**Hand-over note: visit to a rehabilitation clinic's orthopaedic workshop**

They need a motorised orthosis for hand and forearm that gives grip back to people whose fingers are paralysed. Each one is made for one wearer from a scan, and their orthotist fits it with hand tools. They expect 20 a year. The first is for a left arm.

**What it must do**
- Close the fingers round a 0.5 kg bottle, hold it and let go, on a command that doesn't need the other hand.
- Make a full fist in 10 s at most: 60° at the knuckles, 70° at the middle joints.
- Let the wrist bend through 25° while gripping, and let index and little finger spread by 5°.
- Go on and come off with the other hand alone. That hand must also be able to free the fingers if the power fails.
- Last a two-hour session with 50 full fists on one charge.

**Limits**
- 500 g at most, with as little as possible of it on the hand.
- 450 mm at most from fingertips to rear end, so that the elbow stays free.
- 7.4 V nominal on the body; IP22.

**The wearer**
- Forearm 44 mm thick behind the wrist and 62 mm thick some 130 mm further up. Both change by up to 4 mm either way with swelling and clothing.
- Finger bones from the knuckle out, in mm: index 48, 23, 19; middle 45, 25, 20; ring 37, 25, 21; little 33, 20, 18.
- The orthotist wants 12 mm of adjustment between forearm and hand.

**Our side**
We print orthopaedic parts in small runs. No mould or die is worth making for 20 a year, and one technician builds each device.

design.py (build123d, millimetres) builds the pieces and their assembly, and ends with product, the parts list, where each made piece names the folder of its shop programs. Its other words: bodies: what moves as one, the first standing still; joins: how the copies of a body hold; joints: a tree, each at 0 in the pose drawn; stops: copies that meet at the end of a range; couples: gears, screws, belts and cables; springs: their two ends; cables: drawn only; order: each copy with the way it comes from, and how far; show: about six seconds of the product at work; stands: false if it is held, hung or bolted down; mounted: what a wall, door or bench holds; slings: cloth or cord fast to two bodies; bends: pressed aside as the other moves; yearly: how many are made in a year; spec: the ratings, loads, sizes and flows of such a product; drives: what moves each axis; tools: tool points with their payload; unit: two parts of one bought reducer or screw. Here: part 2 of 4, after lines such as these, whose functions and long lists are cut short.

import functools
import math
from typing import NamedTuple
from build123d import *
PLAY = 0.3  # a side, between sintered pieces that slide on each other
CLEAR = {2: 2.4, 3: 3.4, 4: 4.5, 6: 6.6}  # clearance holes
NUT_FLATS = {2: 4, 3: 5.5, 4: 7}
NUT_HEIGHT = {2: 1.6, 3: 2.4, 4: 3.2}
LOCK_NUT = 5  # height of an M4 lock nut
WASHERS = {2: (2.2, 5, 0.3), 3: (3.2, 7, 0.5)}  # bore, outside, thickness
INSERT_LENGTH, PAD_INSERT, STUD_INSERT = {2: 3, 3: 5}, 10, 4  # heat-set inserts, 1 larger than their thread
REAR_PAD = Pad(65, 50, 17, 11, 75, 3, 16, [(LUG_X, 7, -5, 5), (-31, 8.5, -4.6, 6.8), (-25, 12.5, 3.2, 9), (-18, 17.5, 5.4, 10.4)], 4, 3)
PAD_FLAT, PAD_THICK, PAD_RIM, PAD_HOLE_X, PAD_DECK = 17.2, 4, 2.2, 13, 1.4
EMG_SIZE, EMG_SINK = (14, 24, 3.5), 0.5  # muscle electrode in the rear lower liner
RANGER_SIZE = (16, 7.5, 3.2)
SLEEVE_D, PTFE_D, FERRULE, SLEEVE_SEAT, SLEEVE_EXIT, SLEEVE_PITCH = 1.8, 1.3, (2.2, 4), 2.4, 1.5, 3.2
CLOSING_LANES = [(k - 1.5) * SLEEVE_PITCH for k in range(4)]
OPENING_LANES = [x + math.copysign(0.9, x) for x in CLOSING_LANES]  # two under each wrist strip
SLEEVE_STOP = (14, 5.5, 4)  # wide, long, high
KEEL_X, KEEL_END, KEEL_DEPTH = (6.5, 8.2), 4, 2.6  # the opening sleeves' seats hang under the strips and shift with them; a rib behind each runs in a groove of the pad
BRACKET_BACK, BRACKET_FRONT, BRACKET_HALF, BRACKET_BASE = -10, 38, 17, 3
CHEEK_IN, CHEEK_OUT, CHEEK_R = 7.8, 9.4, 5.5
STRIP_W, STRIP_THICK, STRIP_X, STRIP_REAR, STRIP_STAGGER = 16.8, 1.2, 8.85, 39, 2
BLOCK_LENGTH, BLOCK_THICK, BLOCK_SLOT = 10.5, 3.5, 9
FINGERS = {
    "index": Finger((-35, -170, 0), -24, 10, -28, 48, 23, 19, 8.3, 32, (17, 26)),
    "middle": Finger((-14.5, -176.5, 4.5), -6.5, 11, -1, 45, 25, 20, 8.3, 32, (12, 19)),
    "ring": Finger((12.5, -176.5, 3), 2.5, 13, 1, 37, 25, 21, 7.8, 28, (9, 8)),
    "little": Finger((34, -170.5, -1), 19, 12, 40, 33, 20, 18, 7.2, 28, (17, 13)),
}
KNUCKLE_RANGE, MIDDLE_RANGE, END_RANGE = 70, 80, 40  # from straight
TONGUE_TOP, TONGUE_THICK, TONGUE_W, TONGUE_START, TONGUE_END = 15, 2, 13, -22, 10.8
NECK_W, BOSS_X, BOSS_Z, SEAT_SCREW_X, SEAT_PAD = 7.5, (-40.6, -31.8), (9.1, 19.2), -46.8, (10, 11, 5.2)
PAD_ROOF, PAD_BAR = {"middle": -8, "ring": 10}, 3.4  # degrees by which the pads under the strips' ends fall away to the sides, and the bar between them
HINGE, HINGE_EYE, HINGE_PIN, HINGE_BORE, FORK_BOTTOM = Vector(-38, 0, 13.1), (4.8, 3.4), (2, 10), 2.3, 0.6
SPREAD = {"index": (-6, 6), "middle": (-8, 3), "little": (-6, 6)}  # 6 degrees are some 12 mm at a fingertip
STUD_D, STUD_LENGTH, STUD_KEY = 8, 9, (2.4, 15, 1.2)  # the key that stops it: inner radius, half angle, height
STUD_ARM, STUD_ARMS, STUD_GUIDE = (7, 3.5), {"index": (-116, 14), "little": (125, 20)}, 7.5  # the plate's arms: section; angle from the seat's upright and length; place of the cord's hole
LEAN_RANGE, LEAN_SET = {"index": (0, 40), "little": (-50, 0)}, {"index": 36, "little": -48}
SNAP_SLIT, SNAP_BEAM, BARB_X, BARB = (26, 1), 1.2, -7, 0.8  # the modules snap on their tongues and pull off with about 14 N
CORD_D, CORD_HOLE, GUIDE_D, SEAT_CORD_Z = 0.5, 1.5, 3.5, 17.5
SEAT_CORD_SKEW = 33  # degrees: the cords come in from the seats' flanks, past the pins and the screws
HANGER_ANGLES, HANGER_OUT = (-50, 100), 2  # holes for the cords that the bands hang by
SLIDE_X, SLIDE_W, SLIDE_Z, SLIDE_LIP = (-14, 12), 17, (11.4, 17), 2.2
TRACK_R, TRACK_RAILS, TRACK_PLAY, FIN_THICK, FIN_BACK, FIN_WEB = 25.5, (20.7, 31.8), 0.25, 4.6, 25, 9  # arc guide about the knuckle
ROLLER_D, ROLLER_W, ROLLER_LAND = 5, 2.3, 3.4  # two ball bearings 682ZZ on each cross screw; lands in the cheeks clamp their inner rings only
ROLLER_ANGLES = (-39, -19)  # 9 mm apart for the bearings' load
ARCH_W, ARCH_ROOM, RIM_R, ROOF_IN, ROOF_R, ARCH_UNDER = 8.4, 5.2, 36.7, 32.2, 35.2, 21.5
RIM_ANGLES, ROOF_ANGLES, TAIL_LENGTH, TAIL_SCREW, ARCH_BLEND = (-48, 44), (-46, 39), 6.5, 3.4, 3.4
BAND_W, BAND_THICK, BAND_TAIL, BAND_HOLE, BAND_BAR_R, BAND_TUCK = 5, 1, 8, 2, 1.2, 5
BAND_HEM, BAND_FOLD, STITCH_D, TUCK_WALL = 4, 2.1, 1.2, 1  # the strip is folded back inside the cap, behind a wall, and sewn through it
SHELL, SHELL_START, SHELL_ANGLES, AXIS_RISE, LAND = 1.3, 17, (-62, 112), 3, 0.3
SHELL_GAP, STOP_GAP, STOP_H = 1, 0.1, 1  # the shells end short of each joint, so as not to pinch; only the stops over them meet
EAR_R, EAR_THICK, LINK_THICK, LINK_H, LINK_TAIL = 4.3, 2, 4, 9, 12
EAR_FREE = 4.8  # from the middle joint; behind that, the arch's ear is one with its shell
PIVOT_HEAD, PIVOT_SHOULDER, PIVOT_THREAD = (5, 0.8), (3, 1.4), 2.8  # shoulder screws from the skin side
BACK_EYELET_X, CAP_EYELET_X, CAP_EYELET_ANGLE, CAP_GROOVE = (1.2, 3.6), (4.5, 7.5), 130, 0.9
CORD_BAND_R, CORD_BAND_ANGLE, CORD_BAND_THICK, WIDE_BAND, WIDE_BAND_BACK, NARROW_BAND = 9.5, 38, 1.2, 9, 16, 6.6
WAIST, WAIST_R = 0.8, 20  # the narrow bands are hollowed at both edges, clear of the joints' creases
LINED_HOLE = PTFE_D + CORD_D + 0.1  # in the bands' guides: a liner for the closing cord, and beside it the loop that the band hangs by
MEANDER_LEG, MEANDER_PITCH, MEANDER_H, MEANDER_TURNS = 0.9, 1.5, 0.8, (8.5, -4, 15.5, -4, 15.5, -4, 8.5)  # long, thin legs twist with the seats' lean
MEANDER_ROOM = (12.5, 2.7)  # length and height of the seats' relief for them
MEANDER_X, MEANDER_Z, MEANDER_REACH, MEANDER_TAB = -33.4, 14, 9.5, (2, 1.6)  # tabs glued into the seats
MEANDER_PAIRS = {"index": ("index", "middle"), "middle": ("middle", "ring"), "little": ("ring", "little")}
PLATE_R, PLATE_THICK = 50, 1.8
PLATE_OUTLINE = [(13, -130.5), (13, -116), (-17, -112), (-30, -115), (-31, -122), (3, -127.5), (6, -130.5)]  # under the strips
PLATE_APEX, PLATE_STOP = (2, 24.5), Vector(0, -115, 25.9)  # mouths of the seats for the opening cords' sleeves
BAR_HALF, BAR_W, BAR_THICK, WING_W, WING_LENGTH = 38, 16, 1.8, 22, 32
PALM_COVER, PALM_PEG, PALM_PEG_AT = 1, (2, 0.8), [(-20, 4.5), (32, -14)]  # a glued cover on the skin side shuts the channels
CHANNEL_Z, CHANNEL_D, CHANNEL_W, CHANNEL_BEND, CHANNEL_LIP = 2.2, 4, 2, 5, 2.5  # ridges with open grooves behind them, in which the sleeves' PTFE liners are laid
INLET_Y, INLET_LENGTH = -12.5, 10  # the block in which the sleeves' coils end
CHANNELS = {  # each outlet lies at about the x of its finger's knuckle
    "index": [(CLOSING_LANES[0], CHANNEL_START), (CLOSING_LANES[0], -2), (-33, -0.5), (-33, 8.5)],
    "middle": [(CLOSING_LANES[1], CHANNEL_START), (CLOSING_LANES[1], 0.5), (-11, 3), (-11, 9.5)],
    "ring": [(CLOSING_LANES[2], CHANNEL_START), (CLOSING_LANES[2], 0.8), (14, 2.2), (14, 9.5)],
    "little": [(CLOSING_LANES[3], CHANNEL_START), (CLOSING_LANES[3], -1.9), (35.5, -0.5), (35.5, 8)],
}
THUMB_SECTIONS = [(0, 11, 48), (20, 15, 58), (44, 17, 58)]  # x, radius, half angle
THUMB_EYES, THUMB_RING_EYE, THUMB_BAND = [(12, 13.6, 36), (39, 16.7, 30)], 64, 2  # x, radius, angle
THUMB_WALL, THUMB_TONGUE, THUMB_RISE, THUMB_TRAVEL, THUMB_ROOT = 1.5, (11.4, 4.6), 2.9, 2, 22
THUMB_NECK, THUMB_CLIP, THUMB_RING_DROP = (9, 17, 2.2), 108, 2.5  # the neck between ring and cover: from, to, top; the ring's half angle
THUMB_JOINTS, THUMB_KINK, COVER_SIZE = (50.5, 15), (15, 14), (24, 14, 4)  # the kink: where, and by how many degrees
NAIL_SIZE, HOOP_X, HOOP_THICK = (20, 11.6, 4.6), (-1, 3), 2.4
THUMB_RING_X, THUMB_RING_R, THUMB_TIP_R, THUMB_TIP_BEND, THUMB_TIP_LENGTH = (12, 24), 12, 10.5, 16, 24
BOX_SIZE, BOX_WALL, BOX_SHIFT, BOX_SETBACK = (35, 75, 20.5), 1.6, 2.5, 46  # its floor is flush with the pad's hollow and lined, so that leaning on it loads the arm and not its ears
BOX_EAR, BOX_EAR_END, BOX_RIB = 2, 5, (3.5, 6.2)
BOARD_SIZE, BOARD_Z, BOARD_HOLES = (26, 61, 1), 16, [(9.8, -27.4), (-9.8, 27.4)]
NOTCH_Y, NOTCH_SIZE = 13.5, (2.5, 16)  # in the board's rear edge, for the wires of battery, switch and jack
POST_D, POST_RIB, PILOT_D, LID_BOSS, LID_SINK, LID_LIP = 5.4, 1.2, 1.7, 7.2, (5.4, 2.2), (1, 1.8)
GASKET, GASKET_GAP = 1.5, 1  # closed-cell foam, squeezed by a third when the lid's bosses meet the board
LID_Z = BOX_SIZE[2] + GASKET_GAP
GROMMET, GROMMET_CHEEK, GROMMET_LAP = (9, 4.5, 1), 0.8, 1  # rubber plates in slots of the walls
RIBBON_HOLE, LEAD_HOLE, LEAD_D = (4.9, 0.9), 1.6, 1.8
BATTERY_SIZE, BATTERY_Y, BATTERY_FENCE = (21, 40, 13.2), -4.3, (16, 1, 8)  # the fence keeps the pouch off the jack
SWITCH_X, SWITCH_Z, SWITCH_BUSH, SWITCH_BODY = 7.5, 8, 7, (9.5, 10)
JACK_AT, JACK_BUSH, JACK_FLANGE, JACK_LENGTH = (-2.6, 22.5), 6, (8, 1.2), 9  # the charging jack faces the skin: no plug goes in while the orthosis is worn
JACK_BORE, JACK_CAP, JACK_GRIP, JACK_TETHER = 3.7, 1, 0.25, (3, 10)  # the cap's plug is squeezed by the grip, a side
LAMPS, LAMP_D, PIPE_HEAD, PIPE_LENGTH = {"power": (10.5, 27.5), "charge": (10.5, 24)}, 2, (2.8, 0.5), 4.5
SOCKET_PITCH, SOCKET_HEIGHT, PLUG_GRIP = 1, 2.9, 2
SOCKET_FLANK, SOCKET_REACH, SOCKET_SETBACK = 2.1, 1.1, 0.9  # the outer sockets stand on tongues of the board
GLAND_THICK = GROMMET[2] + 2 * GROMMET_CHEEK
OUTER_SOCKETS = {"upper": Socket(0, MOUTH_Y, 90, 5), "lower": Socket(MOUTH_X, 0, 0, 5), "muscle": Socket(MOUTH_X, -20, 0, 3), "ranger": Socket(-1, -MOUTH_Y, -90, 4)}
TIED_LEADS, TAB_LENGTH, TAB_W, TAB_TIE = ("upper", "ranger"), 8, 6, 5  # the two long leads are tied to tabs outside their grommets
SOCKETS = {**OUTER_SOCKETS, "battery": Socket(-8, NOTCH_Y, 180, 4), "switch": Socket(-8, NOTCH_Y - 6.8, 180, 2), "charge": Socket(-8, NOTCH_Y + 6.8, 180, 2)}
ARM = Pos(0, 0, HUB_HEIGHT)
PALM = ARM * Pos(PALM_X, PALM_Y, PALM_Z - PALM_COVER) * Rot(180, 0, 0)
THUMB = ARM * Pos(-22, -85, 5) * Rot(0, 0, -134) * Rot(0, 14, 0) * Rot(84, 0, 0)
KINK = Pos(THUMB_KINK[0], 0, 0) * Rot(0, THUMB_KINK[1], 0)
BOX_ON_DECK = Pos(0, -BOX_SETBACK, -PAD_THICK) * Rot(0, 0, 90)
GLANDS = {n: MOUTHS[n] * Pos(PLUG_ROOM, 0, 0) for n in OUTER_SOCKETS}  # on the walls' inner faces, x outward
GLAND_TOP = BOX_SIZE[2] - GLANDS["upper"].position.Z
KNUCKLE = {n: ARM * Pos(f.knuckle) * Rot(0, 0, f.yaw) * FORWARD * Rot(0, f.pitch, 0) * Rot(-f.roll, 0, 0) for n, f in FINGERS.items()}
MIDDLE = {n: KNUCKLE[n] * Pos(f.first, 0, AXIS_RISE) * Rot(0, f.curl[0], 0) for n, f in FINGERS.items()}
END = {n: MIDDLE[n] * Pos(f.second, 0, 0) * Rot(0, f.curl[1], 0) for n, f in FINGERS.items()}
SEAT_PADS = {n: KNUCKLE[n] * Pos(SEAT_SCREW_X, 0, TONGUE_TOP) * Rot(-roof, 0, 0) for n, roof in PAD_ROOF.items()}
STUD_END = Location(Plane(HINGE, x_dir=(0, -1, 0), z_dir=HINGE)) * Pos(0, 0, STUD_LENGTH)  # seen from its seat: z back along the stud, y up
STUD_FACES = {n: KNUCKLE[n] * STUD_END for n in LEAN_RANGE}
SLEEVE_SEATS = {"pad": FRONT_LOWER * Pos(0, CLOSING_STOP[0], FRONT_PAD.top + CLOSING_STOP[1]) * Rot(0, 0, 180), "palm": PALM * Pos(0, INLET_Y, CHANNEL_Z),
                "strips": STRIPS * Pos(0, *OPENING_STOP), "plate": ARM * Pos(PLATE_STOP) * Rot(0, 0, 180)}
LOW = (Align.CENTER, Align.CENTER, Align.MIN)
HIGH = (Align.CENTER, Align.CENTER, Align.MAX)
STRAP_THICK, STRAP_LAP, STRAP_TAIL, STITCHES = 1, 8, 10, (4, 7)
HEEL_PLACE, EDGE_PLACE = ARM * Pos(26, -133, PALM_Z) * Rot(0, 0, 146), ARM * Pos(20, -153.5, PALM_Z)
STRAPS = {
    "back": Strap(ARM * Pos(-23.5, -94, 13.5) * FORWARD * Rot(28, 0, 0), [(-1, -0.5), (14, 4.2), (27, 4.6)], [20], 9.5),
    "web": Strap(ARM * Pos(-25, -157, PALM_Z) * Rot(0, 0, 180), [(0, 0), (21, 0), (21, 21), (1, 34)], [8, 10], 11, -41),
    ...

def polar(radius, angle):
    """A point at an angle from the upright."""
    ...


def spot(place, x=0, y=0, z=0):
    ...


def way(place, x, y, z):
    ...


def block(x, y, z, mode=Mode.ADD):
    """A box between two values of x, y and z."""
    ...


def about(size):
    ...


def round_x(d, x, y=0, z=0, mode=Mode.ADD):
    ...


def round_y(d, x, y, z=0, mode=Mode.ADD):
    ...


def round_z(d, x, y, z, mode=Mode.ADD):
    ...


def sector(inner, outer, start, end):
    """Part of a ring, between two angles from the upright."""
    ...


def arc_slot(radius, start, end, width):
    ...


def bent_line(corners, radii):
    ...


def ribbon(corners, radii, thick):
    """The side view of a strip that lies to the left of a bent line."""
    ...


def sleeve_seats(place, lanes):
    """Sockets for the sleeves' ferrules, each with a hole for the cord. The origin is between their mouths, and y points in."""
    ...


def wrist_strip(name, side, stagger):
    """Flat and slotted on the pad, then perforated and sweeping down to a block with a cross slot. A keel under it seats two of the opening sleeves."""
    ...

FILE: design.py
def strip_block():
    with BuildPart() as part:
        Box(BLOCK_LENGTH, STRIP_W + 0.1, BLOCK_THICK, align=LOW)
        along = part.edges().filter_by(Axis.Y)
        fillet({*along.group_by(Axis.Z)[-1], *along.group_by(Axis.X)[-1]}, 1.2)
        with BuildSketch():
            SlotOverall(BLOCK_SLOT, CLEAR[3], rotation=90)
        extrude(amount=BLOCK_THICK, mode=Mode.SUBTRACT)
    return part.part


def make_radial_strip():
    return wrist_strip("middle", -1, STRIP_STAGGER)


def make_ulnar_strip():
    return wrist_strip("ring", 1, 0)


def meander_place(name):
    """Midway between two seats: x along the fingers, y across the gap."""
    a, b = (KNUCKLE[n] for n in MEANDER_PAIRS[name])
    along = (way(a, 1, 0, 0) + way(b, 1, 0, 0)).normalized()
    start, end = (spot(k, MEANDER_X, 0, MEANDER_Z) for k in (a, b))
    return Location(Plane((start + end) / 2, x_dir=along, z_dir=along.cross(end - start)))


MEANDER = {n: meander_place(n) for n in MEANDER_PAIRS}


def make_meander_spring():
    legs = [(k - len(MEANDER_TURNS) / 2) * MEANDER_PITCH for k in range(len(MEANDER_TURNS) + 1)]
    ends = [0, *MEANDER_TURNS, 0]
    with BuildPart() as part:
        with BuildSketch():
            for k, y in enumerate(legs):
                with Locations(((ends[k] + ends[k + 1]) / 2, y)):
                    Rectangle(abs(ends[k + 1] - ends[k]), MEANDER_LEG)
            for k, x in enumerate(MEANDER_TURNS):
                with Locations((x, legs[k] + MEANDER_PITCH / 2)):
                    add(sector((MEANDER_PITCH - MEANDER_LEG) / 2, (MEANDER_PITCH + MEANDER_LEG) / 2, 0, 180), rotation=180 * (k % 2))
        extrude(amount=MEANDER_H / 2, both=True)
        for s in (-1, 1):
            block(about(MEANDER_TAB[0]), (s * (legs[-1] - MEANDER_LEG / 2), s * MEANDER_REACH), about(MEANDER_TAB[1]))
    return part.part


def cord_way(name):
    """Where the opening cord leaves a seat's boss: x along its hole."""
    return Pos(BOSS_X[1], 0, SEAT_CORD_Z) * Rot(0, 0, math.copysign(SEAT_CORD_SKEW, FINGERS[name].roll))


def hinge_eye(span):
    """Trims what lies behind a seat's fork, and adds the eye. Its two shoulders meet the bottom of the fork at the ends of the swing."""
    (d, thick), room = HINGE_EYE, 2 * STUD_D
    back = HINGE.X - BOSS_X[0] + 2 * PLAY
    with Locations(HINGE):
        block((-back, room), about(room), about(room), Mode.SUBTRACT)
        block((-back - 1, FORK_BOTTOM), about(NECK_W), about(thick))
        with Locations(*[Rot(0, 0, angle) for angle in span]):
            block((FORK_BOTTOM, room), about(room), about(room), Mode.SUBTRACT)
        round_z(d, 0, 0, about(thick))
        round_z(HINGE_BORE, 0, 0, about(thick), Mode.SUBTRACT)


def make_seat_stud():
    """An eye on a short barrel. Its end face is clamped on an arm of the hand plate"""
    inner, half, high = STUD_KEY
    with BuildPart() as part:
        with Locations(STUD_END):
            round_z(STUD_D, 0, 0, (-STUD_LENGTH, 0))
        extrude(STUD_END * sector(inner, STUD_D / 2 - 0.2, -half, half), high, dir=HINGE.normalized())
        hinge_eye(SPREAD["index"])
        with Locations(STUD_END):
            round_z(4, 0, 0, (-STUD_INSERT - 0.6, 0), Mode.SUBTRACT)
    return part.part


def stud_guide(name):
    """Where a finger's opening cord passes through the arm of its stud."""
    return STUD_FACES[name] * Pos(polar(STUD_GUIDE, STUD_ARMS[name][0]))


def stud_arm(name):
    """Seen from the stud's end face; the key runs in an arc."""
    (angle, length), (wide, thick), (inner, half, high) = STUD_ARMS[name], STUD_ARM, STUD_KEY
    with BuildPart() as part:
        with BuildSketch() as outline:
            with Locations(polar(length / 2, angle)):
                Rectangle(length, wide, rotation=90 - angle)
            Circle(STUD_D / 2 + 1)
            fillet(outline.vertices().sort_by_distance(polar(length, angle))[:4], 2)
        extrude(amount=thick)
        extrude(sector(inner - 1, STUD_D / 2 + 0.1, -LEAN_RANGE[name][1] - half, half - LEAN_RANGE[name][0]), high + PLAY, dir=(0, 0, 1), mode=Mode.SUBTRACT)
        round_z(CLEAR[3], 0, 0, (0, thick), Mode.SUBTRACT)
    return part.part


def seat(name):
    """A boss for the springs, the hinge and the opening cord, and a tongue with two sprung barbs for the finger module."""
    under, half, floor = TONGUE_TOP - TONGUE_THICK, TONGUE_W / 2, BOSS_Z[0]
    with BuildPart() as part:
        with BuildSketch(Plane.XY.offset(floor)):
            with Locations((sum(BOSS_X) / 2, 0)):
                RectangleRounded(BOSS_X[1] - BOSS_X[0], NECK_W, 1.4)
        extrude(amount=BOSS_Z[1] - floor)
        fillet([*part.edges().group_by(Axis.Z)[0], *part.edges().group_by(Axis.Z)[-1]], 0.8)
        with BuildSketch(Plane.XY.offset(under)):
            Polygon((BOSS_X[1] - 3, 0), (BOSS_X[1] - 3, -NECK_W / 2), (TONGUE_START - 2, -NECK_W / 2), (TONGUE_START, -half), (BARB_X, -half), (BARB_X + 0.7, -half - BARB),
                    (BARB_X + 1.5, -half - BARB), (BARB_X + 3.8, -half), (TONGUE_END - 2, -half), (TONGUE_END, -half + 0.8), (TONGUE_END, 0), align=None)
            with Locations((BARB_X + 1, -half + SNAP_BEAM + SNAP_SLIT[1] / 2)):
                SlotOverall(*SNAP_SLIT, mode=Mode.SUBTRACT)
            mirror(about=Plane.XZ)
        extrude(amount=TONGUE_THICK)
        with BuildSketch(Plane.XZ):  # rib under the tongue's neck
            Polygon((BOSS_X[1] - 1, under + 1), (BOSS_X[1] - 1, floor + 1.2), (SLIDE_X[0], SLIDE_Z[0]), (TONGUE_END - 6, under - 0.2), (TONGUE_END - 6, under + 1), align=None)
        extrude(amount=NECK_W / 2 - 1.3, both=True)
        if name in SPREAD:
            d, thick = (size + 2 * PLAY for size in HINGE_EYE)
            with Locations(HINGE):
                round_z(d, 0, 0, about(thick), Mode.SUBTRACT)
                block((-d, FORK_BOTTOM), about(2 * NECK_W), about(thick), Mode.SUBTRACT)
            round_z(HINGE_PIN[0], HINGE.X, 0, BOSS_Z, Mode.SUBTRACT)
        with Locations(cord_way(name)):
            round_x(CORD_HOLE, (BOSS_X[0] - BOSS_X[1] - 1, 1), mode=Mode.SUBTRACT)
        for spring, pair in MEANDER_PAIRS.items():
            if name in pair:
                with Locations(KNUCKLE[name].inverse() * MEANDER[spring]):
                    Box(MEANDER_TAB[0] + PLAY, 2 * MEANDER_REACH, MEANDER_TAB[1] + PLAY, mode=Mode.SUBTRACT)
                    block((-MEANDER_TAB[0] / 2, MEANDER_ROOM[0]), about(len(MEANDER_TURNS) * MEANDER_PITCH + MEANDER_LEG + PLAY), about(MEANDER_ROOM[1]), Mode.SUBTRACT)
    return part.part


def make_index_seat():
    return seat("index")


def make_middle_seat():
    return seat("middle")


def make_little_seat():
    return seat("little")


def round_bar(d, start, end):
    with Locations(Plane(start, z_dir=end - start)):
        Cylinder(d / 2, (end - start).length, align=LOW)


def make_hand_plate():
    """The ring finger's seat, with the pads for both strips, the middle finger's eye, the arms for both studs, and the plate on the back of the hand that straps and sleeves are fixed to."""
    here = KNUCKLE["ring"].inverse()
    pads = {n: here * place for n, place in SEAT_PADS.items()}
    hubs = [spot(pads[n], -0.5, math.copysign(SEAT_PAD[1] / 2 - 1.2, -roof), 1.9 - SEAT_PAD[2]) for n, roof in PAD_ROOF.items()]
    root = ((BOSS_X[0] - 2, BOSS_X[0] + 1), about(NECK_W - 1), (TONGUE_TOP - SEAT_PAD[2] + 0.6, TONGUE_TOP - 0.8))
    with BuildPart() as plate:
        extrude(Plane.XZ * Pos(PLATE_APEX[0], PLATE_APEX[1] - PLATE_R) * sector(PLATE_R - PLATE_THICK, PLATE_R, -50, 30), 140, dir=(0, -1, 0))
        with BuildSketch() as outline:
            Polygon(*PLATE_OUTLINE, align=None)
            fillet(outline.vertices(), 2)
        extrude(amount=PLATE_R, both=True, mode=Mode.INTERSECT)
        with Locations(PLATE_STOP):
            block(about(2 * KEEL_X[1]), (-SLEEVE_STOP[1], 0), (-SLEEVE_STOP[2] / 2 - 1.2, SLEEVE_STOP[2] / 2))
    with BuildPart() as eye:
        block(*root)
        hinge_eye(SPREAD["middle"])
    with BuildPart() as part:
        add(here * ARM * plate.part)
        add(seat("ring"))
        block(*root)
        add(here * KNUCKLE["middle"] * eye.part)
        for pad_top in pads.values():
            with BuildSketch(pad_top):
                RectangleRounded(*SEAT_PAD[:2], 2)
            extrude(amount=-SEAT_PAD[2])
            with BuildSketch(pad_top * Pos(-SEAT_PAD[0] / 2, 0, -SEAT_PAD[2]) * Rot(90, 0, 0)):
                Polygon((2, 3.6), (-8, -1.4), (-8, -2.6), (2, -0.6), align=None)
            extrude(amount=SEAT_PAD[1] / 2 - 1, both=True)
        round_bar(PAD_BAR, *hubs)
        for n, face in STUD_FACES.items():
            add(here * face * stud_arm(n))
            with Locations(here * stud_guide(n)):
                round_z(CORD_HOLE, 0, 0, (-1, STUD_ARM[1] + 1), Mode.SUBTRACT)
        with Locations(*pads.values()):
            round_z(4, 0, 0, (-2 * SEAT_PAD[2], 1), Mode.SUBTRACT)
        sleeve_seats(here * SLEEVE_SEATS["plate"], OPENING_LANES)
        for name in ("back", "web", "edge"):
            strap_land(here, name, 1, -1)
    return part.part


# ---------------------------------------------------------------- finger modules

def make_finger_slide():
    """A channel that snaps on a tongue, with a fin whose slot is an arc about the wearer's knuckle."""
    track, slot = (ROLLER_ANGLES[0], ROLLER_ANGLES[1] + KNUCKLE_RANGE), ROLLER_D + TRACK_PLAY
    room = (TONGUE_TOP - TONGUE_THICK - PLAY, TONGUE_TOP + PLAY)
    inner, outer = TRACK_RAILS
    with BuildPart() as part:
        block(SLIDE_X, about(SLIDE_W), SLIDE_Z)
        fillet(part.edges().filter_by(Axis.X), 1.5)
        with BuildSketch(Plane.XZ):
            Circle(outer)
            Polygon((-FIN_BACK, room[1]), (FIN_WEB, room[1]), (FIN_WEB - 2, TRACK_R - 3), (0, RIM_R), (-FIN_BACK, RIM_R), align=None, mode=Mode.INTERSECT)
            add(sector(inner, outer, track[0] + 10, track[1] - 9))
            add(arc_slot(TRACK_R, 0, track[1], 2 * (TRACK_R - inner) - 0.2))
            Polygon(polar(outer, track[1] - 9), polar(TRACK_R, track[1] - 9), polar(2 * TRACK_R - inner - 0.2, track[1] + 2), align=None)
            add(arc_slot(TRACK_R, track[0], track[1], slot), mode=Mode.SUBTRACT)
        extrude(amount=FIN_THICK / 2, both=True)
        block((SLIDE_X[0], TONGUE_END), about(TONGUE_W + 2 * PLAY), room, Mode.SUBTRACT)
        block((SLIDE_X[0], TONGUE_END), about(TONGUE_W - 2 * SLIDE_LIP), (0, room[1]), Mode.SUBTRACT)
        block((BARB_X, BARB_X + 4), about(TONGUE_W + 2 * BARB + 2 * PLAY), room, Mode.SUBTRACT)
    return part.part


def land_height(f):
    """Of the flat that the elastic strip lies on, above the finger's axis."""
    return f.radius + SHELL + LAND


TAIL = Pos(polar(ROOF_R, ROOF_ANGLES[0]).X, 0, polar(ROOF_R, ROOF_ANGLES[0]).Y) * Rot(0, ROOF_ANGLES[0], 0)


def elastic_path(name):
    """Corners and radii of the strip's underside: over the arch, under the bar at its foot, over both joints, through the cap and back."""
    f, back = FINGERS[name], KNUCKLE[name].inverse()
    high, half = land_height(f), (ROOF_ANGLES[1] - ROOF_ANGLES[0]) / 2
    side = lambda place, x, z: Vector(spot(place, x, 0, z).X, spot(place, x, 0, z).Z)
    corners = [
        side(TAIL, -BAND_TAIL, 0),
        polar(ROOF_R / math.cos(math.radians(half)), ROOF_ANGLES[0] + half),
        polar(ROOF_R, ROOF_ANGLES[1]) + polar(3.2, ROOF_ANGLES[1] + 90),
        Vector(f.foot, AXIS_RISE + high),
        Vector(f.first + high * math.tan(math.radians(f.curl[0] / 2)), AXIS_RISE + high),
        side(back * MIDDLE[name], f.second + high * math.tan(math.radians(f.curl[1] / 2)), high),
        side(back * END[name], f.third - BAND_TUCK, high),
        side(back * END[name], f.third - BAND_TUCK, high - BAND_FOLD),
        side(back * END[name], f.third - BAND_TUCK - BAND_HEM, high - BAND_FOLD),
    ]
    return corners, [ROOF_R, 4, BAND_BAR_R + BAND_THICK, high, high, BAND_THICK, BAND_THICK]


def elastic_strip(name):
    """Straightens the finger. It is drawn back over the arch to 40% of stretch (4 N), pierced and clamped by the tail screw, and trimmed; that screw also resets it."""
    with BuildPart() as part:
        extrude(Plane.XZ * ribbon(*elastic_path(name), BAND_THICK), BAND_W / 2, both=True)
        with Locations(TAIL * Pos(-TAIL_SCREW, 0, 0)):
            Cylinder(BAND_HOLE / 2, 3 * BAND_THICK, mode=Mode.SUBTRACT)
    return part.part


def pivot_hole(f, x, z):
    """For a shoulder screw whose head lies flush on the skin side."""
    round_y(PIVOT_SHOULDER[0] + PLAY, x, (0, f.radius + EAR_THICK), z, Mode.SUBTRACT)
    round_y(PIVOT_HEAD[0] + 2 * PLAY, x, (0, f.radius + PIVOT_HEAD[1] + 0.2), z, Mode.SUBTRACT)


def joint_stop(x, top):
    """Keeps a joint from being bent backwards."""
    block(x, about(BAND_W + 1.4), (top - STOP_H, top))


def hanger_hole(f, x, z, angle):
    with Locations(Pos(x, 0, z) * Rot(-angle, 0, 0)):
        Cylinder(CORD_HOLE / 2, f.radius + 2 * EAR_THICK, align=LOW, mode=Mode.SUBTRACT)


def hanger_x(f):
    return max(f.first - WIDE_BAND_BACK, SHELL_START + 2.6)


def eyelet(radius, angle, x, bore=CORD_HOLE):
    """A short cord guide along x, on a shell of that outer radius."""
    y, z, _ = polar(radius + bore / 2 - 0.1, angle)
    round_x(GUIDE_D - CORD_HOLE + bore, x, y, z)
    round_x(bore, (x[0] - 0.5, x[1] + 0.5), y, z, Mode.SUBTRACT)


def arch(name):
    """Two cheeks and a roof that carry the elastic strip over the knuckle, standing on the shell of the first bone."""
    f = FINGERS[name]
    corners, radii = elastic_path(name)
    top, nose, foot = AXIS_RISE + land_height(f), corners[2], corners[3]
    slope = (foot - nose).normalized()
    bar = foot + Vector(radii[2] * -slope.Y / (1 + slope.X), radii[2])
    tail = [Vector(p.X, p.Z) for p in (spot(TAIL, -TAIL_LENGTH, 0, 0), spot(TAIL, -TAIL_LENGTH, 0, -INSERT_LENGTH[2]))]
    sill, joint = SLIDE_Z[1] + 0.5, f.first - SHELL_GAP
    leg = min(f.foot - 8, 21)
    with BuildSketch() as cheek:
        with BuildLine():
            rim = ThreePointArc(*(polar(RIM_R, a) for a in (RIM_ANGLES[0], 0, RIM_ANGLES[1])))
            Polyline(rim @ 1, nose + Vector(3.2, -0.8), bar + Vector(1.2, 1.8), bar + Vector(2.2, 0), (bar.X + 2.2, top - 2), (leg, top - 2), (leg, 16))
            Spline((leg, 16), (leg - 3, 21), (9, 23.5), polar(ARCH_UNDER + 0.5, -8), (-14, sill), tangents=((0, 1), (-1, -0.8)))
            Polyline((-14, sill), (tail[0].X + 4, sill), (tail[0].X + 1, sill + 2.2), rim @ 0)
        make_face()
    with BuildSketch() as roof:
        with BuildLine():
            FilletPolyline(tail[0], *corners[1:3], foot, radius=radii[:2])
            Polyline(foot, foot + Vector(0, -1.5), foot + Vector(-1.8, -1.5), nose + Vector(-1.8, -1.6), polar(ROOF_IN, ROOF_ANGLES[1]))
            ThreePointArc(*(polar(ROOF_IN, a) for a in (ROOF_ANGLES[1], 0, ROOF_ANGLES[0] - 5)))
            Polyline(polar(ROOF_IN, ROOF_ANGLES[0] - 5), tail[1], tail[0])
        make_face()
    with BuildPart() as part:
        ring = sector(f.radius / 2, f.radius + SHELL, *SHELL_ANGLES)
        extrude(Plane.YZ.offset(SHELL_START) * Pos(0, AXIS_RISE) * ring, joint - SHELL_START, dir=(1, 0, 0))
        block((f.first - EAR_FREE, f.first), (0, 2 * f.radius), (-f.radius, AXIS_RISE + EAR_R), Mode.SUBTRACT)
        block((f.first - EAR_FREE, f.first), (0.6 * f.radius, 2 * f.radius), (0, top), Mode.SUBTRACT)
        block((f.foot - 1, joint), about(ARCH_W + 0.6), (AXIS_RISE, top))
        joint_stop((joint, f.first - STOP_GAP), top)
        for s in (-1, 1):
            extrude(Plane.XZ.offset(s * ARCH_ROOM / 2) * cheek.sketch, (ARCH_W - ARCH_ROOM) / 2, dir=(0, -s, 0))
        for s in (-1, 1):  # blends where the cheeks stand on the shell
            round_x(ARCH_BLEND, (leg + 0.5, f.foot + 1), s * (ARCH_W / 2 - 0.2), top - 1.2)
        block((0, f.foot - 2), about(ARCH_ROOM), (0, top + 1), Mode.SUBTRACT)
        extrude(Plane.XZ * roof.sketch, ARCH_W / 2 - 0.3, both=True)
        round_y(2 * BAND_BAR_R, bar.X, about(ARCH_W - 0.6), bar.Y)
        round_x(2 * f.radius, (SHELL_START, f.first), 0, AXIS_RISE, Mode.SUBTRACT)
        with BuildSketch(Plane.XZ.offset(-f.radius)):
            with Locations((f.first - 6.5, AXIS_RISE)):
                SlotCenterToCenter(13, 2 * EAR_R)
        extrude(amount=-EAR_THICK)
        pivot_hole(f, f.first, AXIS_RISE)
        for angle in HANGER_ANGLES:
            hanger_hole(f, hanger_x(f), AXIS_RISE, angle)
        for x, z, _ in (polar(TRACK_R, angle) for angle in ROLLER_ANGLES):
            for s in (-1, 1):
                round_y(ROLLER_LAND, x, (s * ROLLER_W, s * ARCH_ROOM / 2), z)
            round_y(2.1, x, about(ARCH_W), z, Mode.SUBTRACT)
        with Locations(TAIL * Pos(-TAIL_SCREW, 0, 0)):
            Cylinder(1.5, 2 * INSERT_LENGTH[2] + 1, mode=Mode.SUBTRACT)
    return part.part


def middle_shell(name):
    """The shell of the middle bone, with the side link that carries both of its joints."""
    f = FINGERS[name]
    ends, inside = (SHELL_GAP, f.second - SHELL_GAP), f.radius + EAR_THICK + PLAY
    with BuildPart() as link:
        with BuildSketch(Plane.XZ.offset(-inside)):
            with Locations(((f.second + EAR_R - LINK_TAIL) / 2, 0)):
                SlotOverall(f.second + EAR_R + LINK_TAIL, LINK_H)
        extrude(amount=-LINK_THICK)
        fillet(link.faces().sort_by(Axis.Y)[-1].edges(), 1.4)
        for z in about(LINK_H + 3):
            round_y(6, f.second / 2 - 3, (inside + 1.5, inside + LINK_THICK), z, Mode.SUBTRACT)
    with BuildPart() as part:
        extrude(Plane.YZ.offset(ends[0]) * sector(f.radius, f.radius + SHELL, SHELL_ANGLES[0], 90), ends[1] - ends[0], dir=(1, 0, 0))
        block(ends, about(BAND_W + 1.4), (f.radius + 0.3, land_height(f)))
        joint_stop((STOP_GAP, f.second - STOP_GAP), land_height(f))
        eyelet(f.radius + SHELL, 40, BACK_EYELET_X)
        block((EAR_R, f.second - EAR_R), (f.radius + 0.3, inside), (-2.5, 2.5))
        for x in (0, f.second):
            round_y(2 * EAR_R + 1, x, (0.8 * f.radius, inside), mode=Mode.SUBTRACT)
        add(link.part)
        for x in (0, f.second):
            round_y(3, x, (inside, inside + INSERT_LENGTH[2]), mode=Mode.SUBTRACT)
        hanger_hole(f, f.second / 2, 0, HANGER_ANGLES[0])
        round_z(CORD_HOLE, f.second / 2, f.radius + HANGER_OUT, about(LINK_H), Mode.SUBTRACT)
    return part.part


def cap_groove():
    """x and angle of the closing cord's way round the hoop."""
    flank = [(CAP_EYELET_X[1] + 1, CAP_EYELET_ANGLE + 9), (CAP_EYELET_X[1] + 2.2, 155)]
    return [*flank, (CAP_EYELET_X[1] + 2.7, 180), *[(x, 360 - angle) for x, angle in reversed(flank)]]

def tip_cap(name):
    """A thimble with a hoop under the fingertip and a mouth that leaves the pulp free."""
    f = FINGERS[name]
    outer, high, tuck = f.radius + SHELL, land_height(f), f.third - BAND_TUCK
    slot = (tuck, tuck + BAND_THICK + 2 * PLAY)
    with BuildPart() as part:
        round_x(2 * outer, (SHELL_GAP, f.third))
        fillet(part.edges().sort_by(Axis.X)[-1], outer - 1)
        block((SHELL_GAP, slot[1] + TUCK_WALL), about(BAND_W + 2.4), (high - 4.5, high))
        joint_stop((STOP_GAP, SHELL_GAP), high)
        for s in (-1, 1):
            eyelet(outer, s * 40, BACK_EYELET_X)
            eyelet(outer, s * CAP_EYELET_ANGLE, CAP_EYELET_X)
        with BuildPart(mode=Mode.SUBTRACT) as room:
            round_x(2 * f.radius, (-1, f.third - SHELL))
            fillet(room.edges().sort_by(Axis.X)[-1], f.radius - 1)
        with BuildSketch(Plane.XZ):
            Polygon((-1, EAR_R + 0.6), (-1, -2 * outer), (3.5, -2 * outer), (3.5, 1.5), align=None)
            Polygon((f.third - 9.5, -2), (f.third - 5, -outer - 1), (f.third + 1, -outer - 1), (f.third + 1, -1), align=None)
        extrude(amount=2 * outer, both=True, mode=Mode.SUBTRACT)
        with BuildSketch(Plane.XZ.offset(-f.radius)):
            with Locations((2.5, 0)):
                SlotCenterToCenter(5, 2 * EAR_R)
        extrude(amount=-EAR_THICK)
        pivot_hole(f, 0, 0)
        band = about(BAND_W + 2 * PLAY)
        block(slot, band, (0, high), Mode.SUBTRACT)
        block((tuck - BAND_HEM - PLAY, tuck), band, (0, high - BAND_FOLD), Mode.SUBTRACT)
        block((tuck - BAND_THICK, tuck), band, (0, high), Mode.SUBTRACT)
        block((tuck - BAND_HEM, tuck - BAND_THICK), about(BAND_W + 1.4), (high - BAND_FOLD, high))
        round_y(BAND_FOLD - 0.1, tuck - BAND_THICK - 0.05, about(BAND_W + 1.4), high - BAND_FOLD / 2)
        for y in about(BAND_W / 2):
            round_z(STITCH_D, tuck - BAND_HEM + 1.2, y, (0, high), Mode.SUBTRACT)
        with BuildLine():  # the groove that the closing cord lies in
            groove = Spline(*[Vector(x, *tuple(polar(outer + 0.1, angle))[:2]) for x, angle in cap_groove()])
        with BuildSketch(Plane(groove @ 0, z_dir=groove % 0)):
            Circle(CAP_GROOVE / 2)
        sweep(path=groove, mode=Mode.SUBTRACT)
    return part.part


CORD_GUIDE = polar(CORD_BAND_R + GUIDE_D / 2 - 0.2, 180 - CORD_BAND_ANGLE)


def cord_band(length, waisted=False):
    """Hangs under a finger bone and keeps both runs of the closing cord close to it. The origin is on the finger's axis."""
    with BuildPart() as part:
        extrude(Plane.YZ * sector(CORD_BAND_R, CORD_BAND_R + CORD_BAND_THICK, 180 - CORD_BAND_ANGLE, 180 + CORD_BAND_ANGLE), length / 2, both=True)
        if waisted:
            for x in about(length + 2 * (WAIST_R - WAIST)):
                round_z(2 * WAIST_R, x, 0, (-2 * CORD_BAND_R, 0), Mode.SUBTRACT)
        for s in (-1, 1):
            round_x(GUIDE_D, about(length), s * CORD_GUIDE.X, CORD_GUIDE.Y)
            round_x(LINED_HOLE, about(length), s * CORD_GUIDE.X, CORD_GUIDE.Y, Mode.SUBTRACT)
    return part.part


def make_wide_cord_band():
    return cord_band(WIDE_BAND)


def make_narrow_cord_band():
    return cord_band(NARROW_BAND, waisted=True)


def make_index_arch():
    return arch("index")


def make_middle_arch():
    return arch("middle")


def make_ring_arch():
    return arch("ring")


def make_little_arch():
    return arch("little")


def make_index_shell():
    return middle_shell("index")


def make_middle_shell():
    return middle_shell("middle")


def make_ring_shell():
    return middle_shell("ring")


def make_little_shell():
    return middle_shell("little")


def make_index_cap():
    return tip_cap("index")


def make_middle_cap():
    return tip_cap("middle")


def make_ring_cap():
    return tip_cap("ring")


def make_little_cap():
    return tip_cap("little")


def make_index_elastic():
    return elastic_strip("index")


def make_middle_elastic():
    return elastic_strip("middle")


def make_ring_elastic():
    return elastic_strip("ring")


def make_little_elastic():
    return elastic_strip("little")


# ---------------------------------------------------------------- straps, palm bar and thumb splint

def strap_section(name, share):
    """The place of a strap's lying face at a share of its length: x along it, z through it."""
    s = STRAPS[name]
    line = bent_line(s.corners, s.radii)
    at, along = line @ share, line % share
    return Pos(at.X, s.skew * share, at.Y) * Rot(0, -math.degrees(math.atan2(along.Y, along.X)), 0)


@functools.cache
def strap(name):
    s = STRAPS[name]
    with BuildPart() as part:
        extrude(Plane.XZ * ribbon(s.corners, s.radii, STRAP_THICK), s.width / 2 + abs(s.skew), both=True)
        if s.skew:
            for k in range(17):
                with BuildSketch(strap_section(name, k / 16) * Rot(0, 90, 0)):
                    Rectangle(4 * STRAP_THICK, s.width)
            loft(mode=Mode.INTERSECT)
    return part.part


def strap_land(here, name, end, side):
    """A flat for the first (0) or last (1) end of a strap, under it (side -1) or over it (1), with room for the strap."""
    s = STRAPS[name]
    drift = s.skew * STRAP_LAP / bent_line(s.corners, s.radii).length * (1 - 2 * end)
    x = (-STRAP_LAP, 0.5) if end else (-0.5, STRAP_LAP)
    y = (min(drift, 0) - s.width / 2 - 0.5, max(drift, 0) + s.width / 2 + 0.5)
    face = STRAP_THICK * (side > 0)
    with Locations(here * s.place * strap_section(name, end)):
        block(x, y, (face, face + side * 1.6))
        block((x[0] - 4 * end, x[1] + 4 * (1 - end)), y, (face, face - side * 3), Mode.SUBTRACT)
    stitch_holes(here, name, end)


def stitch_holes(here, name, end, reach=3):
    s = STRAPS[name]
    share = STRAP_LAP / 2 / bent_line(s.corners, s.radii).length
    with Locations(here * s.place * strap_section(name, abs(end - share))), GridLocations(*STITCHES, 2, 2):
        Cylinder(STITCH_D / 2, 2 * reach, mode=Mode.SUBTRACT)


def make_back_strap():
    return strap("back")


def make_heel_strap():
    return strap("heel")


def make_heel_hook_strap():
    return strap("heel hook")


def make_edge_hook_strap():
    return strap("edge hook")


def make_web_strap():
    return strap("web")


def make_edge_strap():
    return strap("edge")


def channel(name):
    return bent_line([(x, y, CHANNEL_Z) for x, y in CHANNELS[name]], CHANNEL_BEND)


def palm_outline():
    half, wing = BAR_W / 2, BAR_HALF - WING_W
    with BuildSketch() as outline:
        with BuildLine():
            FilletPolyline((-BAR_HALF, half), (-BAR_HALF, -half), (wing, -half), (wing, -WING_LENGTH), (BAR_HALF, -WING_LENGTH), (BAR_HALF, half), radius=[1, 4, 8, 7, 7, 1], close=True)
        make_face()
    return outline.sketch


def palm_stitches():
    for name in ("heel hook", "web", "edge hook"):
        stitch_holes(PALM.inverse(), name, 0, PALM_COVER + CHANNEL_Z + CHANNEL_D)


def make_palm_bar():
    """Spreads the four closing cords to the fingers. Its wing lies on the heel of the hand."""
    with BuildPart() as part:
        extrude(palm_outline(), BAR_THICK, dir=(0, 0, 1))
        with BuildSketch(Plane.YZ.offset(BAR_HALF - WING_W / 2)):
            with Locations((-WING_LENGTH + 3, BAR_THICK)):
                Ellipse(2.5, 1.6)
        extrude(amount=WING_W / 2 - 4, both=True)
        with BuildSketch(Pos(0, INLET_Y + INLET_LENGTH / 2)):
            RectangleRounded(SLEEVE_STOP[0] + 0.6, INLET_LENGTH, 0.8)
        extrude(amount=CHANNEL_Z + CHANNEL_D / 2 + 0.1)
        for name in CHANNELS:
            with BuildSketch(Plane(channel(name) @ 0, z_dir=(0, 1, 0))):
                Circle(CHANNEL_D / 2)
            sweep(path=channel(name))
        for name in CHANNELS:
            path = channel(name).trim(0, 1 - CHANNEL_LIP / channel(name).length)
            with BuildSketch(Plane(path @ 0, x_dir=(0, 0, -1), z_dir=(0, 1, 0))):
                with Locations((CHANNEL_Z / 2, 0)):
                    SlotCenterToCenter(CHANNEL_Z, CHANNEL_W)
            sweep(path=path, mode=Mode.SUBTRACT)
        for *_, (x, y) in CHANNELS.values():
            round_y(SLEEVE_EXIT, x, (y - CHANNEL_LIP - 0.5, y), CHANNEL_Z, Mode.SUBTRACT)
        sleeve_seats(PALM.inverse() * SLEEVE_SEATS["palm"], CLOSING_LANES)
        for x, y in PALM_PEG_AT:
            round_z(PALM_PEG[0] + 2 * PLAY, x, y, (0, PALM_PEG[1] + 0.2), Mode.SUBTRACT)
        palm_stitches()
    return part.part


def make_palm_cover():
    """Glued on once the liners lie in their grooves; the straps' stitches go through it and the bar"""
    with BuildPart() as part:
        extrude(palm_outline(), PALM_COVER, dir=(0, 0, -1))
        for x, y in PALM_PEG_AT:
            round_z(PALM_PEG[0], x, y, (0, PALM_PEG[1]))
        palm_stitches()
    return part.part


def thumb_tongue(start, joint):
    """A tongue with a slot, which slides under the cover of the next segment. Its top is z = 0."""
    with BuildPart() as part:
        block((start, joint + THUMB_TRAVEL + 4), about(THUMB_TONGUE[0]), (-THUMB_TONGUE[1], 0))
        for top, wide in ((0, PIVOT_SHOULDER[0] + PLAY), (PLAY - PIVOT_SHOULDER[1], PIVOT_HEAD[0] + 2 * PLAY)):
            with BuildSketch(Pos(joint, 0, top)):
                SlotCenterToCenter(2 * THUMB_TRAVEL, wide)
            extrude(amount=-THUMB_TONGUE[1], mode=Mode.SUBTRACT)
    return part.part


def thumb_cover():
    """The oval cover over a thumb joint, grooved for the tongue. The origin is on the tongue's top."""
    with BuildPart() as part:
        with BuildSketch(Plane.XY.offset(-0.8)):
            with Locations((2, 0)):
                SlotOverall(*COVER_SIZE[:2])
        extrude(amount=COVER_SIZE[2] + 0.8)
        fillet(part.edges().group_by(Axis.Z)[-1], 1.8)
        block((-COVER_SIZE[0], 2 * THUMB_TRAVEL + 4.5), about(THUMB_TONGUE[0] + 2 * PLAY), (-2, 0.1), Mode.SUBTRACT)
        round_z(3, 0, 0, (0, INSERT_LENGTH[2] + 0.1), Mode.SUBTRACT)
    return part.part


def make_thumb_shell():
    """Lies on the thumb's metacarpal, with a strap slot in each flank and cord guides."""
    length, radius, angle = THUMB_SECTIONS[-1]
    with BuildPart() as root:  # the tongue runs out into the shell in a rounded ramp
        with BuildSketch(Plane.XZ):
            Polygon((THUMB_ROOT, -1.3), (length - 5, -1.3), (length - 5, THUMB_RISE), (length - 9, THUMB_RISE), (THUMB_ROOT, -0.3), align=None)
        extrude(amount=THUMB_TONGUE[0], both=True)
        with BuildSketch(Pos(length, 0)):
            SlotOverall(2 * (length - THUMB_ROOT), THUMB_TONGUE[0])
        extrude(amount=THUMB_TONGUE[1], both=True, mode=Mode.INTERSECT)
    with BuildPart() as part:
        loft([(Plane.YZ.offset(x) * Pos(0, -r) * sector(r - THUMB_WALL, r, -a, a)).face() for x, r, a in THUMB_SECTIONS])
        for s in (-1, 1):
            with BuildSketch(Pos(32, 0, -16.3) * Rot(-s * 46, 0, 0) * Rot(0, 0, s * 2)):
                SlotOverall(14, 2.6)
            extrude(amount=2 * radius, mode=Mode.SUBTRACT)
            for x, r, a in THUMB_EYES:
                with Locations((0, 0, -r)):
                    eyelet(r, s * a, (x - 1.5, x + 1.5), THUMB_BAND + 0.2 if s > 0 else CORD_HOLE)
        with Locations((0, 0, -radius)):
            eyelet(radius, -angle + 10, (length - 3.5, length - 0.5))
        add(Pos(0, 0, THUMB_RISE) * thumb_tongue(length - 6, THUMB_JOINTS[0]))
        add(root.part)
        strap_land(THUMB.inverse(), "back", 0, -1)
        strap_land(THUMB.inverse(), "heel", 1, -1)
        with BuildSketch(THUMB.inverse() * HEEL_PLACE * strap_section("heel", 1) * Location(Plane.YZ.offset(0.3))):  # a wedge joins that flat to the shell's edge
            Polygon((-6, -1.6), (6, -1.6), (6, -1.2), (-6, 3.8), align=None)
        extrude(amount=4)
    return part.part


def make_thumb_ring():
    """An open clip on the thumb's first bone."""
    (start, end), centre = THUMB_RING_X, -THUMB_RING_R - THUMB_RING_DROP
    with BuildPart() as part:
        extrude(Plane.YZ.offset(start) * Pos(0, centre) * sector(THUMB_RING_R - THUMB_WALL, THUMB_RING_R, -THUMB_CLIP, THUMB_CLIP), end - start, dir=(1, 0, 0))
        block((THUMB_NECK[1], end + 1), about(COVER_SIZE[1] + 1), (-THUMB_RING_R / 2, 1), Mode.SUBTRACT)
        with Locations((0, 0, centre)):
            for s in (-1, 1):
                eyelet(THUMB_RING_R, s * THUMB_RING_EYE, (start + 2.5, end - 2.5), THUMB_BAND + 0.2 if s > 0 else CORD_HOLE)
            eyelet(THUMB_RING_R, 10 - THUMB_CLIP, (start + 3.5, end - 3.5))
        add(thumb_cover())
        block(THUMB_NECK[:2], about(THUMB_TONGUE[0] + 0.4), (-THUMB_TONGUE[1] - 0.3, THUMB_NECK[2]))
        add(KINK * thumb_tongue(-1.5, THUMB_JOINTS[1]))
    return part.part


def make_thumb_tip():
    """A nail plate with a narrow hoop on the palm side and a cup on the other."""
    r, length = THUMB_TIP_R, THUMB_TIP_LENGTH
    with BuildPart() as cup:
        round_x(2 * r, (-1, length), 0, -r)
        fillet(cup.edges().sort_by(Axis.X)[-1], r - 3)
        with BuildSketch(Pos(NAIL_SIZE[0] / 2 - 3, 0, -1.9)):
            SlotOverall(*NAIL_SIZE[:2])
        extrude(amount=NAIL_SIZE[2])
        fillet(cup.edges().group_by(Axis.Z)[-1], 1.2)
        round_x(2 * (r - THUMB_WALL + HOOP_THICK), HOOP_X, 0, -r)
        with BuildPart(mode=Mode.SUBTRACT) as room:
            round_x(2 * (r - THUMB_WALL), (-2, length - THUMB_WALL), 0, -r)
            fillet(room.edges().sort_by(Axis.X)[-1], r - 3 - THUMB_WALL)
        with BuildSketch(Plane.XZ):
            with BuildLine():
                FilletPolyline((-4, -2), (length - 12, -2), (length - 12, -3 * r), (-4, -3 * r), radius=[1, 7, 1, 1], close=True)
            make_face()
        extrude(amount=-2 * r, mode=Mode.SUBTRACT)
        with BuildSketch(Plane.XZ):
            with BuildLine():
                FilletPolyline((HOOP_X[1] + 0.2, -2), (length + 4, -2), (length + 4, -3 * r), (HOOP_X[1] + 0.2, -3 * r), radius=[4, 1, 1, 1], close=True)
            make_face()
        extrude(amount=2 * r, mode=Mode.SUBTRACT)
        block((HOOP_X[1] + 0.1, length + 1), about(3 * r), (-3 * r, -1.6 * r), Mode.SUBTRACT)
    with BuildPart() as part:
        add(thumb_cover())
        add(Pos(12, 0, -0.4) * Rot(0, THUMB_TIP_BEND, 0) * cup.part)
    return part.part


# ---------------------------------------------------------------- controller

def box_outline(inset=0):
    with BuildSketch() as outline:
        with Locations((BOX_SHIFT, 0)):
            RectangleRounded(BOX_SIZE[0] - 2 * inset, BOX_SIZE[1] - 2 * inset, 4 - inset)
    return outline.sketch


def make_controller_box():
    """Two ribbed ears reach forward under all four screws of the lower bracket."""
    width, length, high = BOX_SIZE
    reach, rib, sill = (BOX_SHIFT + width / 2 - BOX_SETBACK - 1, BOX_EAR_END), BRACKET_HALF + PLAY, GLAND_TOP - GROMMET[1]
    with BuildPart() as ears:
        for s in (-1, 1):
            block((s * (CHEEK_OUT + PLAY), s * (rib + 1)), reach, (BRACKET_BASE, BRACKET_BASE + BOX_EAR))
            block((s * rib, s * (rib + BOX_RIB[0])), reach, (PLAY, BOX_RIB[1]))
            for y in (0, -REAR_PAD.pitch):
                round_z(CLEAR[3], s * PAD_HOLE_X, y, (0, BOX_RIB[1]), Mode.SUBTRACT)
    with BuildPart() as part:
        extrude(box_outline(), high)
        fillet(part.edges().group_by(Axis.Z)[0], 1.2)
        add(BOX_ON_DECK.inverse() * ears.part)
        extrude(Plane.XY.offset(BOX_WALL) * box_outline(BOX_WALL), high, mode=Mode.SUBTRACT)
        for x, y in BOARD_HOLES:
            round_z(POST_D, x, y, (BOX_WALL, BOARD_Z))
            block((x - POST_RIB / 2, x + POST_RIB / 2), (y, math.copysign(length / 2 - 1, y)), (BOX_WALL, BOARD_Z - 1))
            round_z(PILOT_D, x, y, (BOARD_Z - 10.5, BOARD_Z), Mode.SUBTRACT)
        with Locations((BOX_SHIFT + 1 - width / 2, BATTERY_Y + BATTERY_SIZE[1] / 2 + PLAY, 1)):
            Box(*BATTERY_FENCE, align=Align.MIN)
        round_y(SWITCH_BUSH + 2 * PLAY, SWITCH_X, (length / 2 - 2 * BOX_WALL, length / 2), SWITCH_Z, Mode.SUBTRACT)
        round_z(JACK_BUSH + PLAY, *JACK_AT, (0, BOX_WALL), Mode.SUBTRACT)
        for name, gland in GLANDS.items():
            with Locations(gland):
                block((0, GLAND_THICK), about(GROMMET[0] + 2 * GROMMET_LAP), (sill - GROMMET_LAP, GLAND_TOP))
                block((GROMMET_CHEEK, GLAND_THICK - GROMMET_CHEEK), about(GROMMET[0]), (sill, high), Mode.SUBTRACT)
                block((0, GLAND_THICK), about(GROMMET[0] - 2 * GROMMET_LAP), (sill + GROMMET_LAP, high), Mode.SUBTRACT)
                if name in TIED_LEADS:
                    for x, wide in ((0, TAB_W), (TAB_TIE + 1.4, TAB_W + 2)):
                        block((GLAND_THICK + x, GLAND_THICK + TAB_LENGTH), about(wide), (sill - GROMMET_LAP, sill + GROMMET_LAP))
    return part.part


def make_controller_lid():
    """Its two bosses press the board on the posts of the box, and a lip stands inside the gasket. The screws' heads are sunk, on sealing washers."""
    with BuildPart() as part:
        extrude(Plane.XY.offset(LID_Z) * box_outline(), BOX_WALL)
        fillet(part.edges().group_by(Axis.Z)[-1], 0.8)
        extrude(Plane.XY.offset(LID_Z) * (box_outline(BOX_WALL + PLAY) - box_outline(BOX_WALL + PLAY + LID_LIP[0])), LID_LIP[1], dir=(0, 0, -1))
        for x, y in BOARD_HOLES:
            round_z(POST_D, x, y, (BOARD_Z + BOARD_SIZE[2], LID_Z))
            round_z(LID_BOSS, x, y, (LID_Z - 2, LID_Z))
            with Locations((x, y, LID_Z + BOX_WALL)):
                CounterBoreHole(1.25, LID_SINK[0] / 2, LID_SINK[1])
        for x, y in LAMPS.values():
            round_z(LAMP_D + 0.2, x, y, (LID_Z, LID_Z + BOX_WALL), Mode.SUBTRACT)
    return part.part


def make_lid_gasket():
    with BuildPart() as part:
        with BuildSketch():
            add(box_outline())
            add(box_outline(BOX_WALL), mode=Mode.SUBTRACT)
        extrude(amount=GASKET)
    return part.part


def grommet(flat):
    """Its hole is a tenth smaller than the lead. The origin is on the lead."""
    with BuildPart() as part:
        with BuildSketch():
            with Locations((0, GLAND_TOP - GROMMET[1] / 2)):
                Rectangle(*GROMMET[:2])
            if flat:
                SlotOverall(*RIBBON_HOLE, mode=Mode.SUBTRACT)
            else:
                Circle(LEAD_HOLE / 2, mode=Mode.SUBTRACT)
        extrude(amount=GROMMET[2])
    return part.part


def make_ribbon_grommet():
    return grommet(True)


def make_lead_grommet():
    return grommet(False)


def make_light_pipe():
    with BuildPart() as part:
        round_z(PIPE_HEAD[0], 0, 0, (0, PIPE_HEAD[1]))
        round_z(LAMP_D, 0, 0, (-PIPE_LENGTH, 0))
    return part.part


def make_controller_board():
    with BuildPart() as part:
        with BuildSketch():
            RectangleRounded(*BOARD_SIZE[:2], 1)
            for s in OUTER_SOCKETS.values():
                with Locations(Pos(s.x, s.y) * Rot(0, 0, s.facing) * Pos(SOCKET_SETBACK, 0)):
                    RectangleRounded(6, s.pins * SOCKET_PITCH + 2 * SOCKET_FLANK, 0.5, align=(Align.MAX, Align.CENTER))
            with Locations((-BOARD_SIZE[0] / 2, NOTCH_Y)):
                RectangleRounded(2 * NOTCH_SIZE[0], NOTCH_SIZE[1], 1, mode=Mode.SUBTRACT)
            with Locations(*BOARD_HOLES):
                Circle(1.25, mode=Mode.SUBTRACT)
        extrude(amount=BOARD_SIZE[2])
    return part.part


def make_box_liner():
    """Closed-cell foam on the box's floor, with a keyhole for the jack's cap."""
    with BuildPart() as part:
        with BuildSketch():
            add(box_outline(1.5))
            with Locations(JACK_AT):
                Circle(JACK_FLANGE[0] / 2 + 1, mode=Mode.SUBTRACT)
                Rectangle(JACK_TETHER[1] + 1, JACK_TETHER[0] + 2, align=(Align.MIN, Align.CENTER), mode=Mode.SUBTRACT)
        extrude(amount=REAR_PAD.liner)
    return part.part


def soft_box(size, radius, align):
    with BuildPart() as part:
        Box(*size, align=align)
        fillet(part.edges().filter_by(Axis.Z), radius)
    return part.part


def make_battery():
    return soft_box(BATTERY_SIZE, 1.5, LOW)


def make_muscle_electrode():
    return soft_box(EMG_SIZE, 2, HIGH)


def make_distance_sensor():
    return soft_box(RANGER_SIZE, 0.6, LOW)


def plug(pins):
    """JST SH. The origin is the middle of the socket's mouth."""
    with BuildPart() as part:
        block((0, PLUG_GRIP), about(pins * SOCKET_PITCH + 0.8), about(SOCKET_HEIGHT))
        block((PLUG_GRIP - 1, PLUG_GRIP), about(pins * SOCKET_PITCH + 2), about(SOCKET_HEIGHT))
        block((-1.4, 0), about(pins * SOCKET_PITCH + 0.3), about(1.35))
    return part.part


def make_actuator_plug():
    return plug(SOCKETS["upper"].pins)


def make_electrode_plug():
    return plug(SOCKETS["muscle"].pins)


def make_sensor_plug():
    return plug(SOCKETS["ranger"].pins)


def make_stop_switch():
    """The panel's outer face is z = 0."""
    with BuildPart() as part:
        round_z(SWITCH_BODY[0], 0, 0, (-BOX_WALL - SWITCH_BODY[1], -BOX_WALL))
        round_z(SWITCH_BUSH, 0, 0, (-BOX_WALL, 3))
        round_z(5, 0, 0, (3, 7))
        for x in (-2, 2):
            block((x - 0.8, x + 0.8), about(0.5), (-BOX_WALL - SWITCH_BODY[1] - 3, -BOX_WALL - 1))
    return part.part


def make_charging_jack():
    """For a 3.5 x 1.35 plug. The panel's outer face is z = 0."""
    with BuildPart() as part:
        round_z(JACK_FLANGE[0], 0, 0, (0, JACK_FLANGE[1]))
        round_z(JACK_BUSH, 0, 0, (-JACK_LENGTH, 0))
        round_z(JACK_BORE, 0, 0, (2 - JACK_LENGTH, JACK_FLANGE[1]), Mode.SUBTRACT)
        round_z(1.3, 0, 0, (1 - JACK_LENGTH, 0))
        for x in (-1.5, 1.5):
            block((x - 0.2, x + 0.2), about(1.6), (-JACK_LENGTH - 3, 1 - JACK_LENGTH))
    return part.part


def make_jack_cap():
    """Plugs the jack's bore; the end of its tether is glued to the box."""
    top, (wide, long) = JACK_FLANGE[1] + JACK_CAP, JACK_TETHER
    with BuildPart() as part:
        round_z(JACK_FLANGE[0], 0, 0, (JACK_FLANGE[1], top))
        add(sleeve(1.8, JACK_BORE + 2 * JACK_GRIP, (-2, JACK_FLANGE[1])))
        block((0, long), about(wide), (JACK_FLANGE[1], top))
        block((long - wide, long), about(wide), (0, top))
    return part.part


# ---------------------------------------------------------------- standard parts

def cap_screw(d, length, head, high):
    with BuildPart() as part:
        Cylinder(head / 2, high, align=LOW)
        chamfer(part.edges().sort_by(Axis.Z)[-1], d / 12)
        Cylinder(d / 2, length, align=HIGH)
        with BuildSketch(Plane.XY.offset(high)):
            RegularPolygon(d * 5 / 12, 6, major_radius=False)
        extrude(amount=-0.55 * high, mode=Mode.SUBTRACT)
    return part.part


def button_screw(d, length):
    with BuildPart() as part:
        with BuildSketch(Plane.XZ):
            with BuildLine():
                Polyline((0.4 * d, 0.55 * d), (0, 0.55 * d), (0, -length), (d / 2, -length), (d / 2, 0), (0.95 * d, 0), (0.95 * d, 0.08 * d))
                RadiusArc((0.4 * d, 0.55 * d), (0.95 * d, 0.08 * d), d)
            make_face()
        revolve()
        with BuildSketch(Plane.XY.offset(0.55 * d)):
            RegularPolygon(0.32 * d, 6, major_radius=False)
        extrude(amount=-0.33 * d, mode=Mode.SUBTRACT)
    return part.part


def pan_screw(d, length, head, high, cross=True):
    with BuildPart() as part:
        Cylinder(head / 2, high, align=LOW)
        fillet(part.edges().sort_by(Axis.Z)[-1], high / 2 if cross else 0.3)
        Cylinder(d / 2, length, align=HIGH)
        block(about(d if cross else head), about(d / 4), (high / 2, high), Mode.SUBTRACT)
        if cross:
            block(about(d / 4), about(d), (high / 2, high), Mode.SUBTRACT)
    return part.part


def nut(d, flats, high):
    with BuildPart() as part:
        with BuildSketch():
            RegularPolygon(flats / 2, 6, major_radius=False)
            Circle(d / 2, mode=Mode.SUBTRACT)
        extrude(amount=high)
    return part.part


def sleeve(bore, outside, z):
    with BuildPart() as part:
        round_z(outside, 0, 0, z)
        round_z(bore, 0, 0, z, Mode.SUBTRACT)
    return part.part


def washer(d):
    bore, outside, thick = WASHERS[d]
    return sleeve(bore, outside, (0, thick))


def lock_nut(d):
    with BuildPart() as part:
        add(nut(d, NUT_FLATS[d], NUT_HEIGHT[d]))
        add(sleeve(d, NUT_FLATS[d] - 0.4, (NUT_HEIGHT[d], LOCK_NUT)))
    return part.part


def insert(d, length=None):
    return sleeve(d, d + 1, (-(length or INSERT_LENGTH[d]), 0))
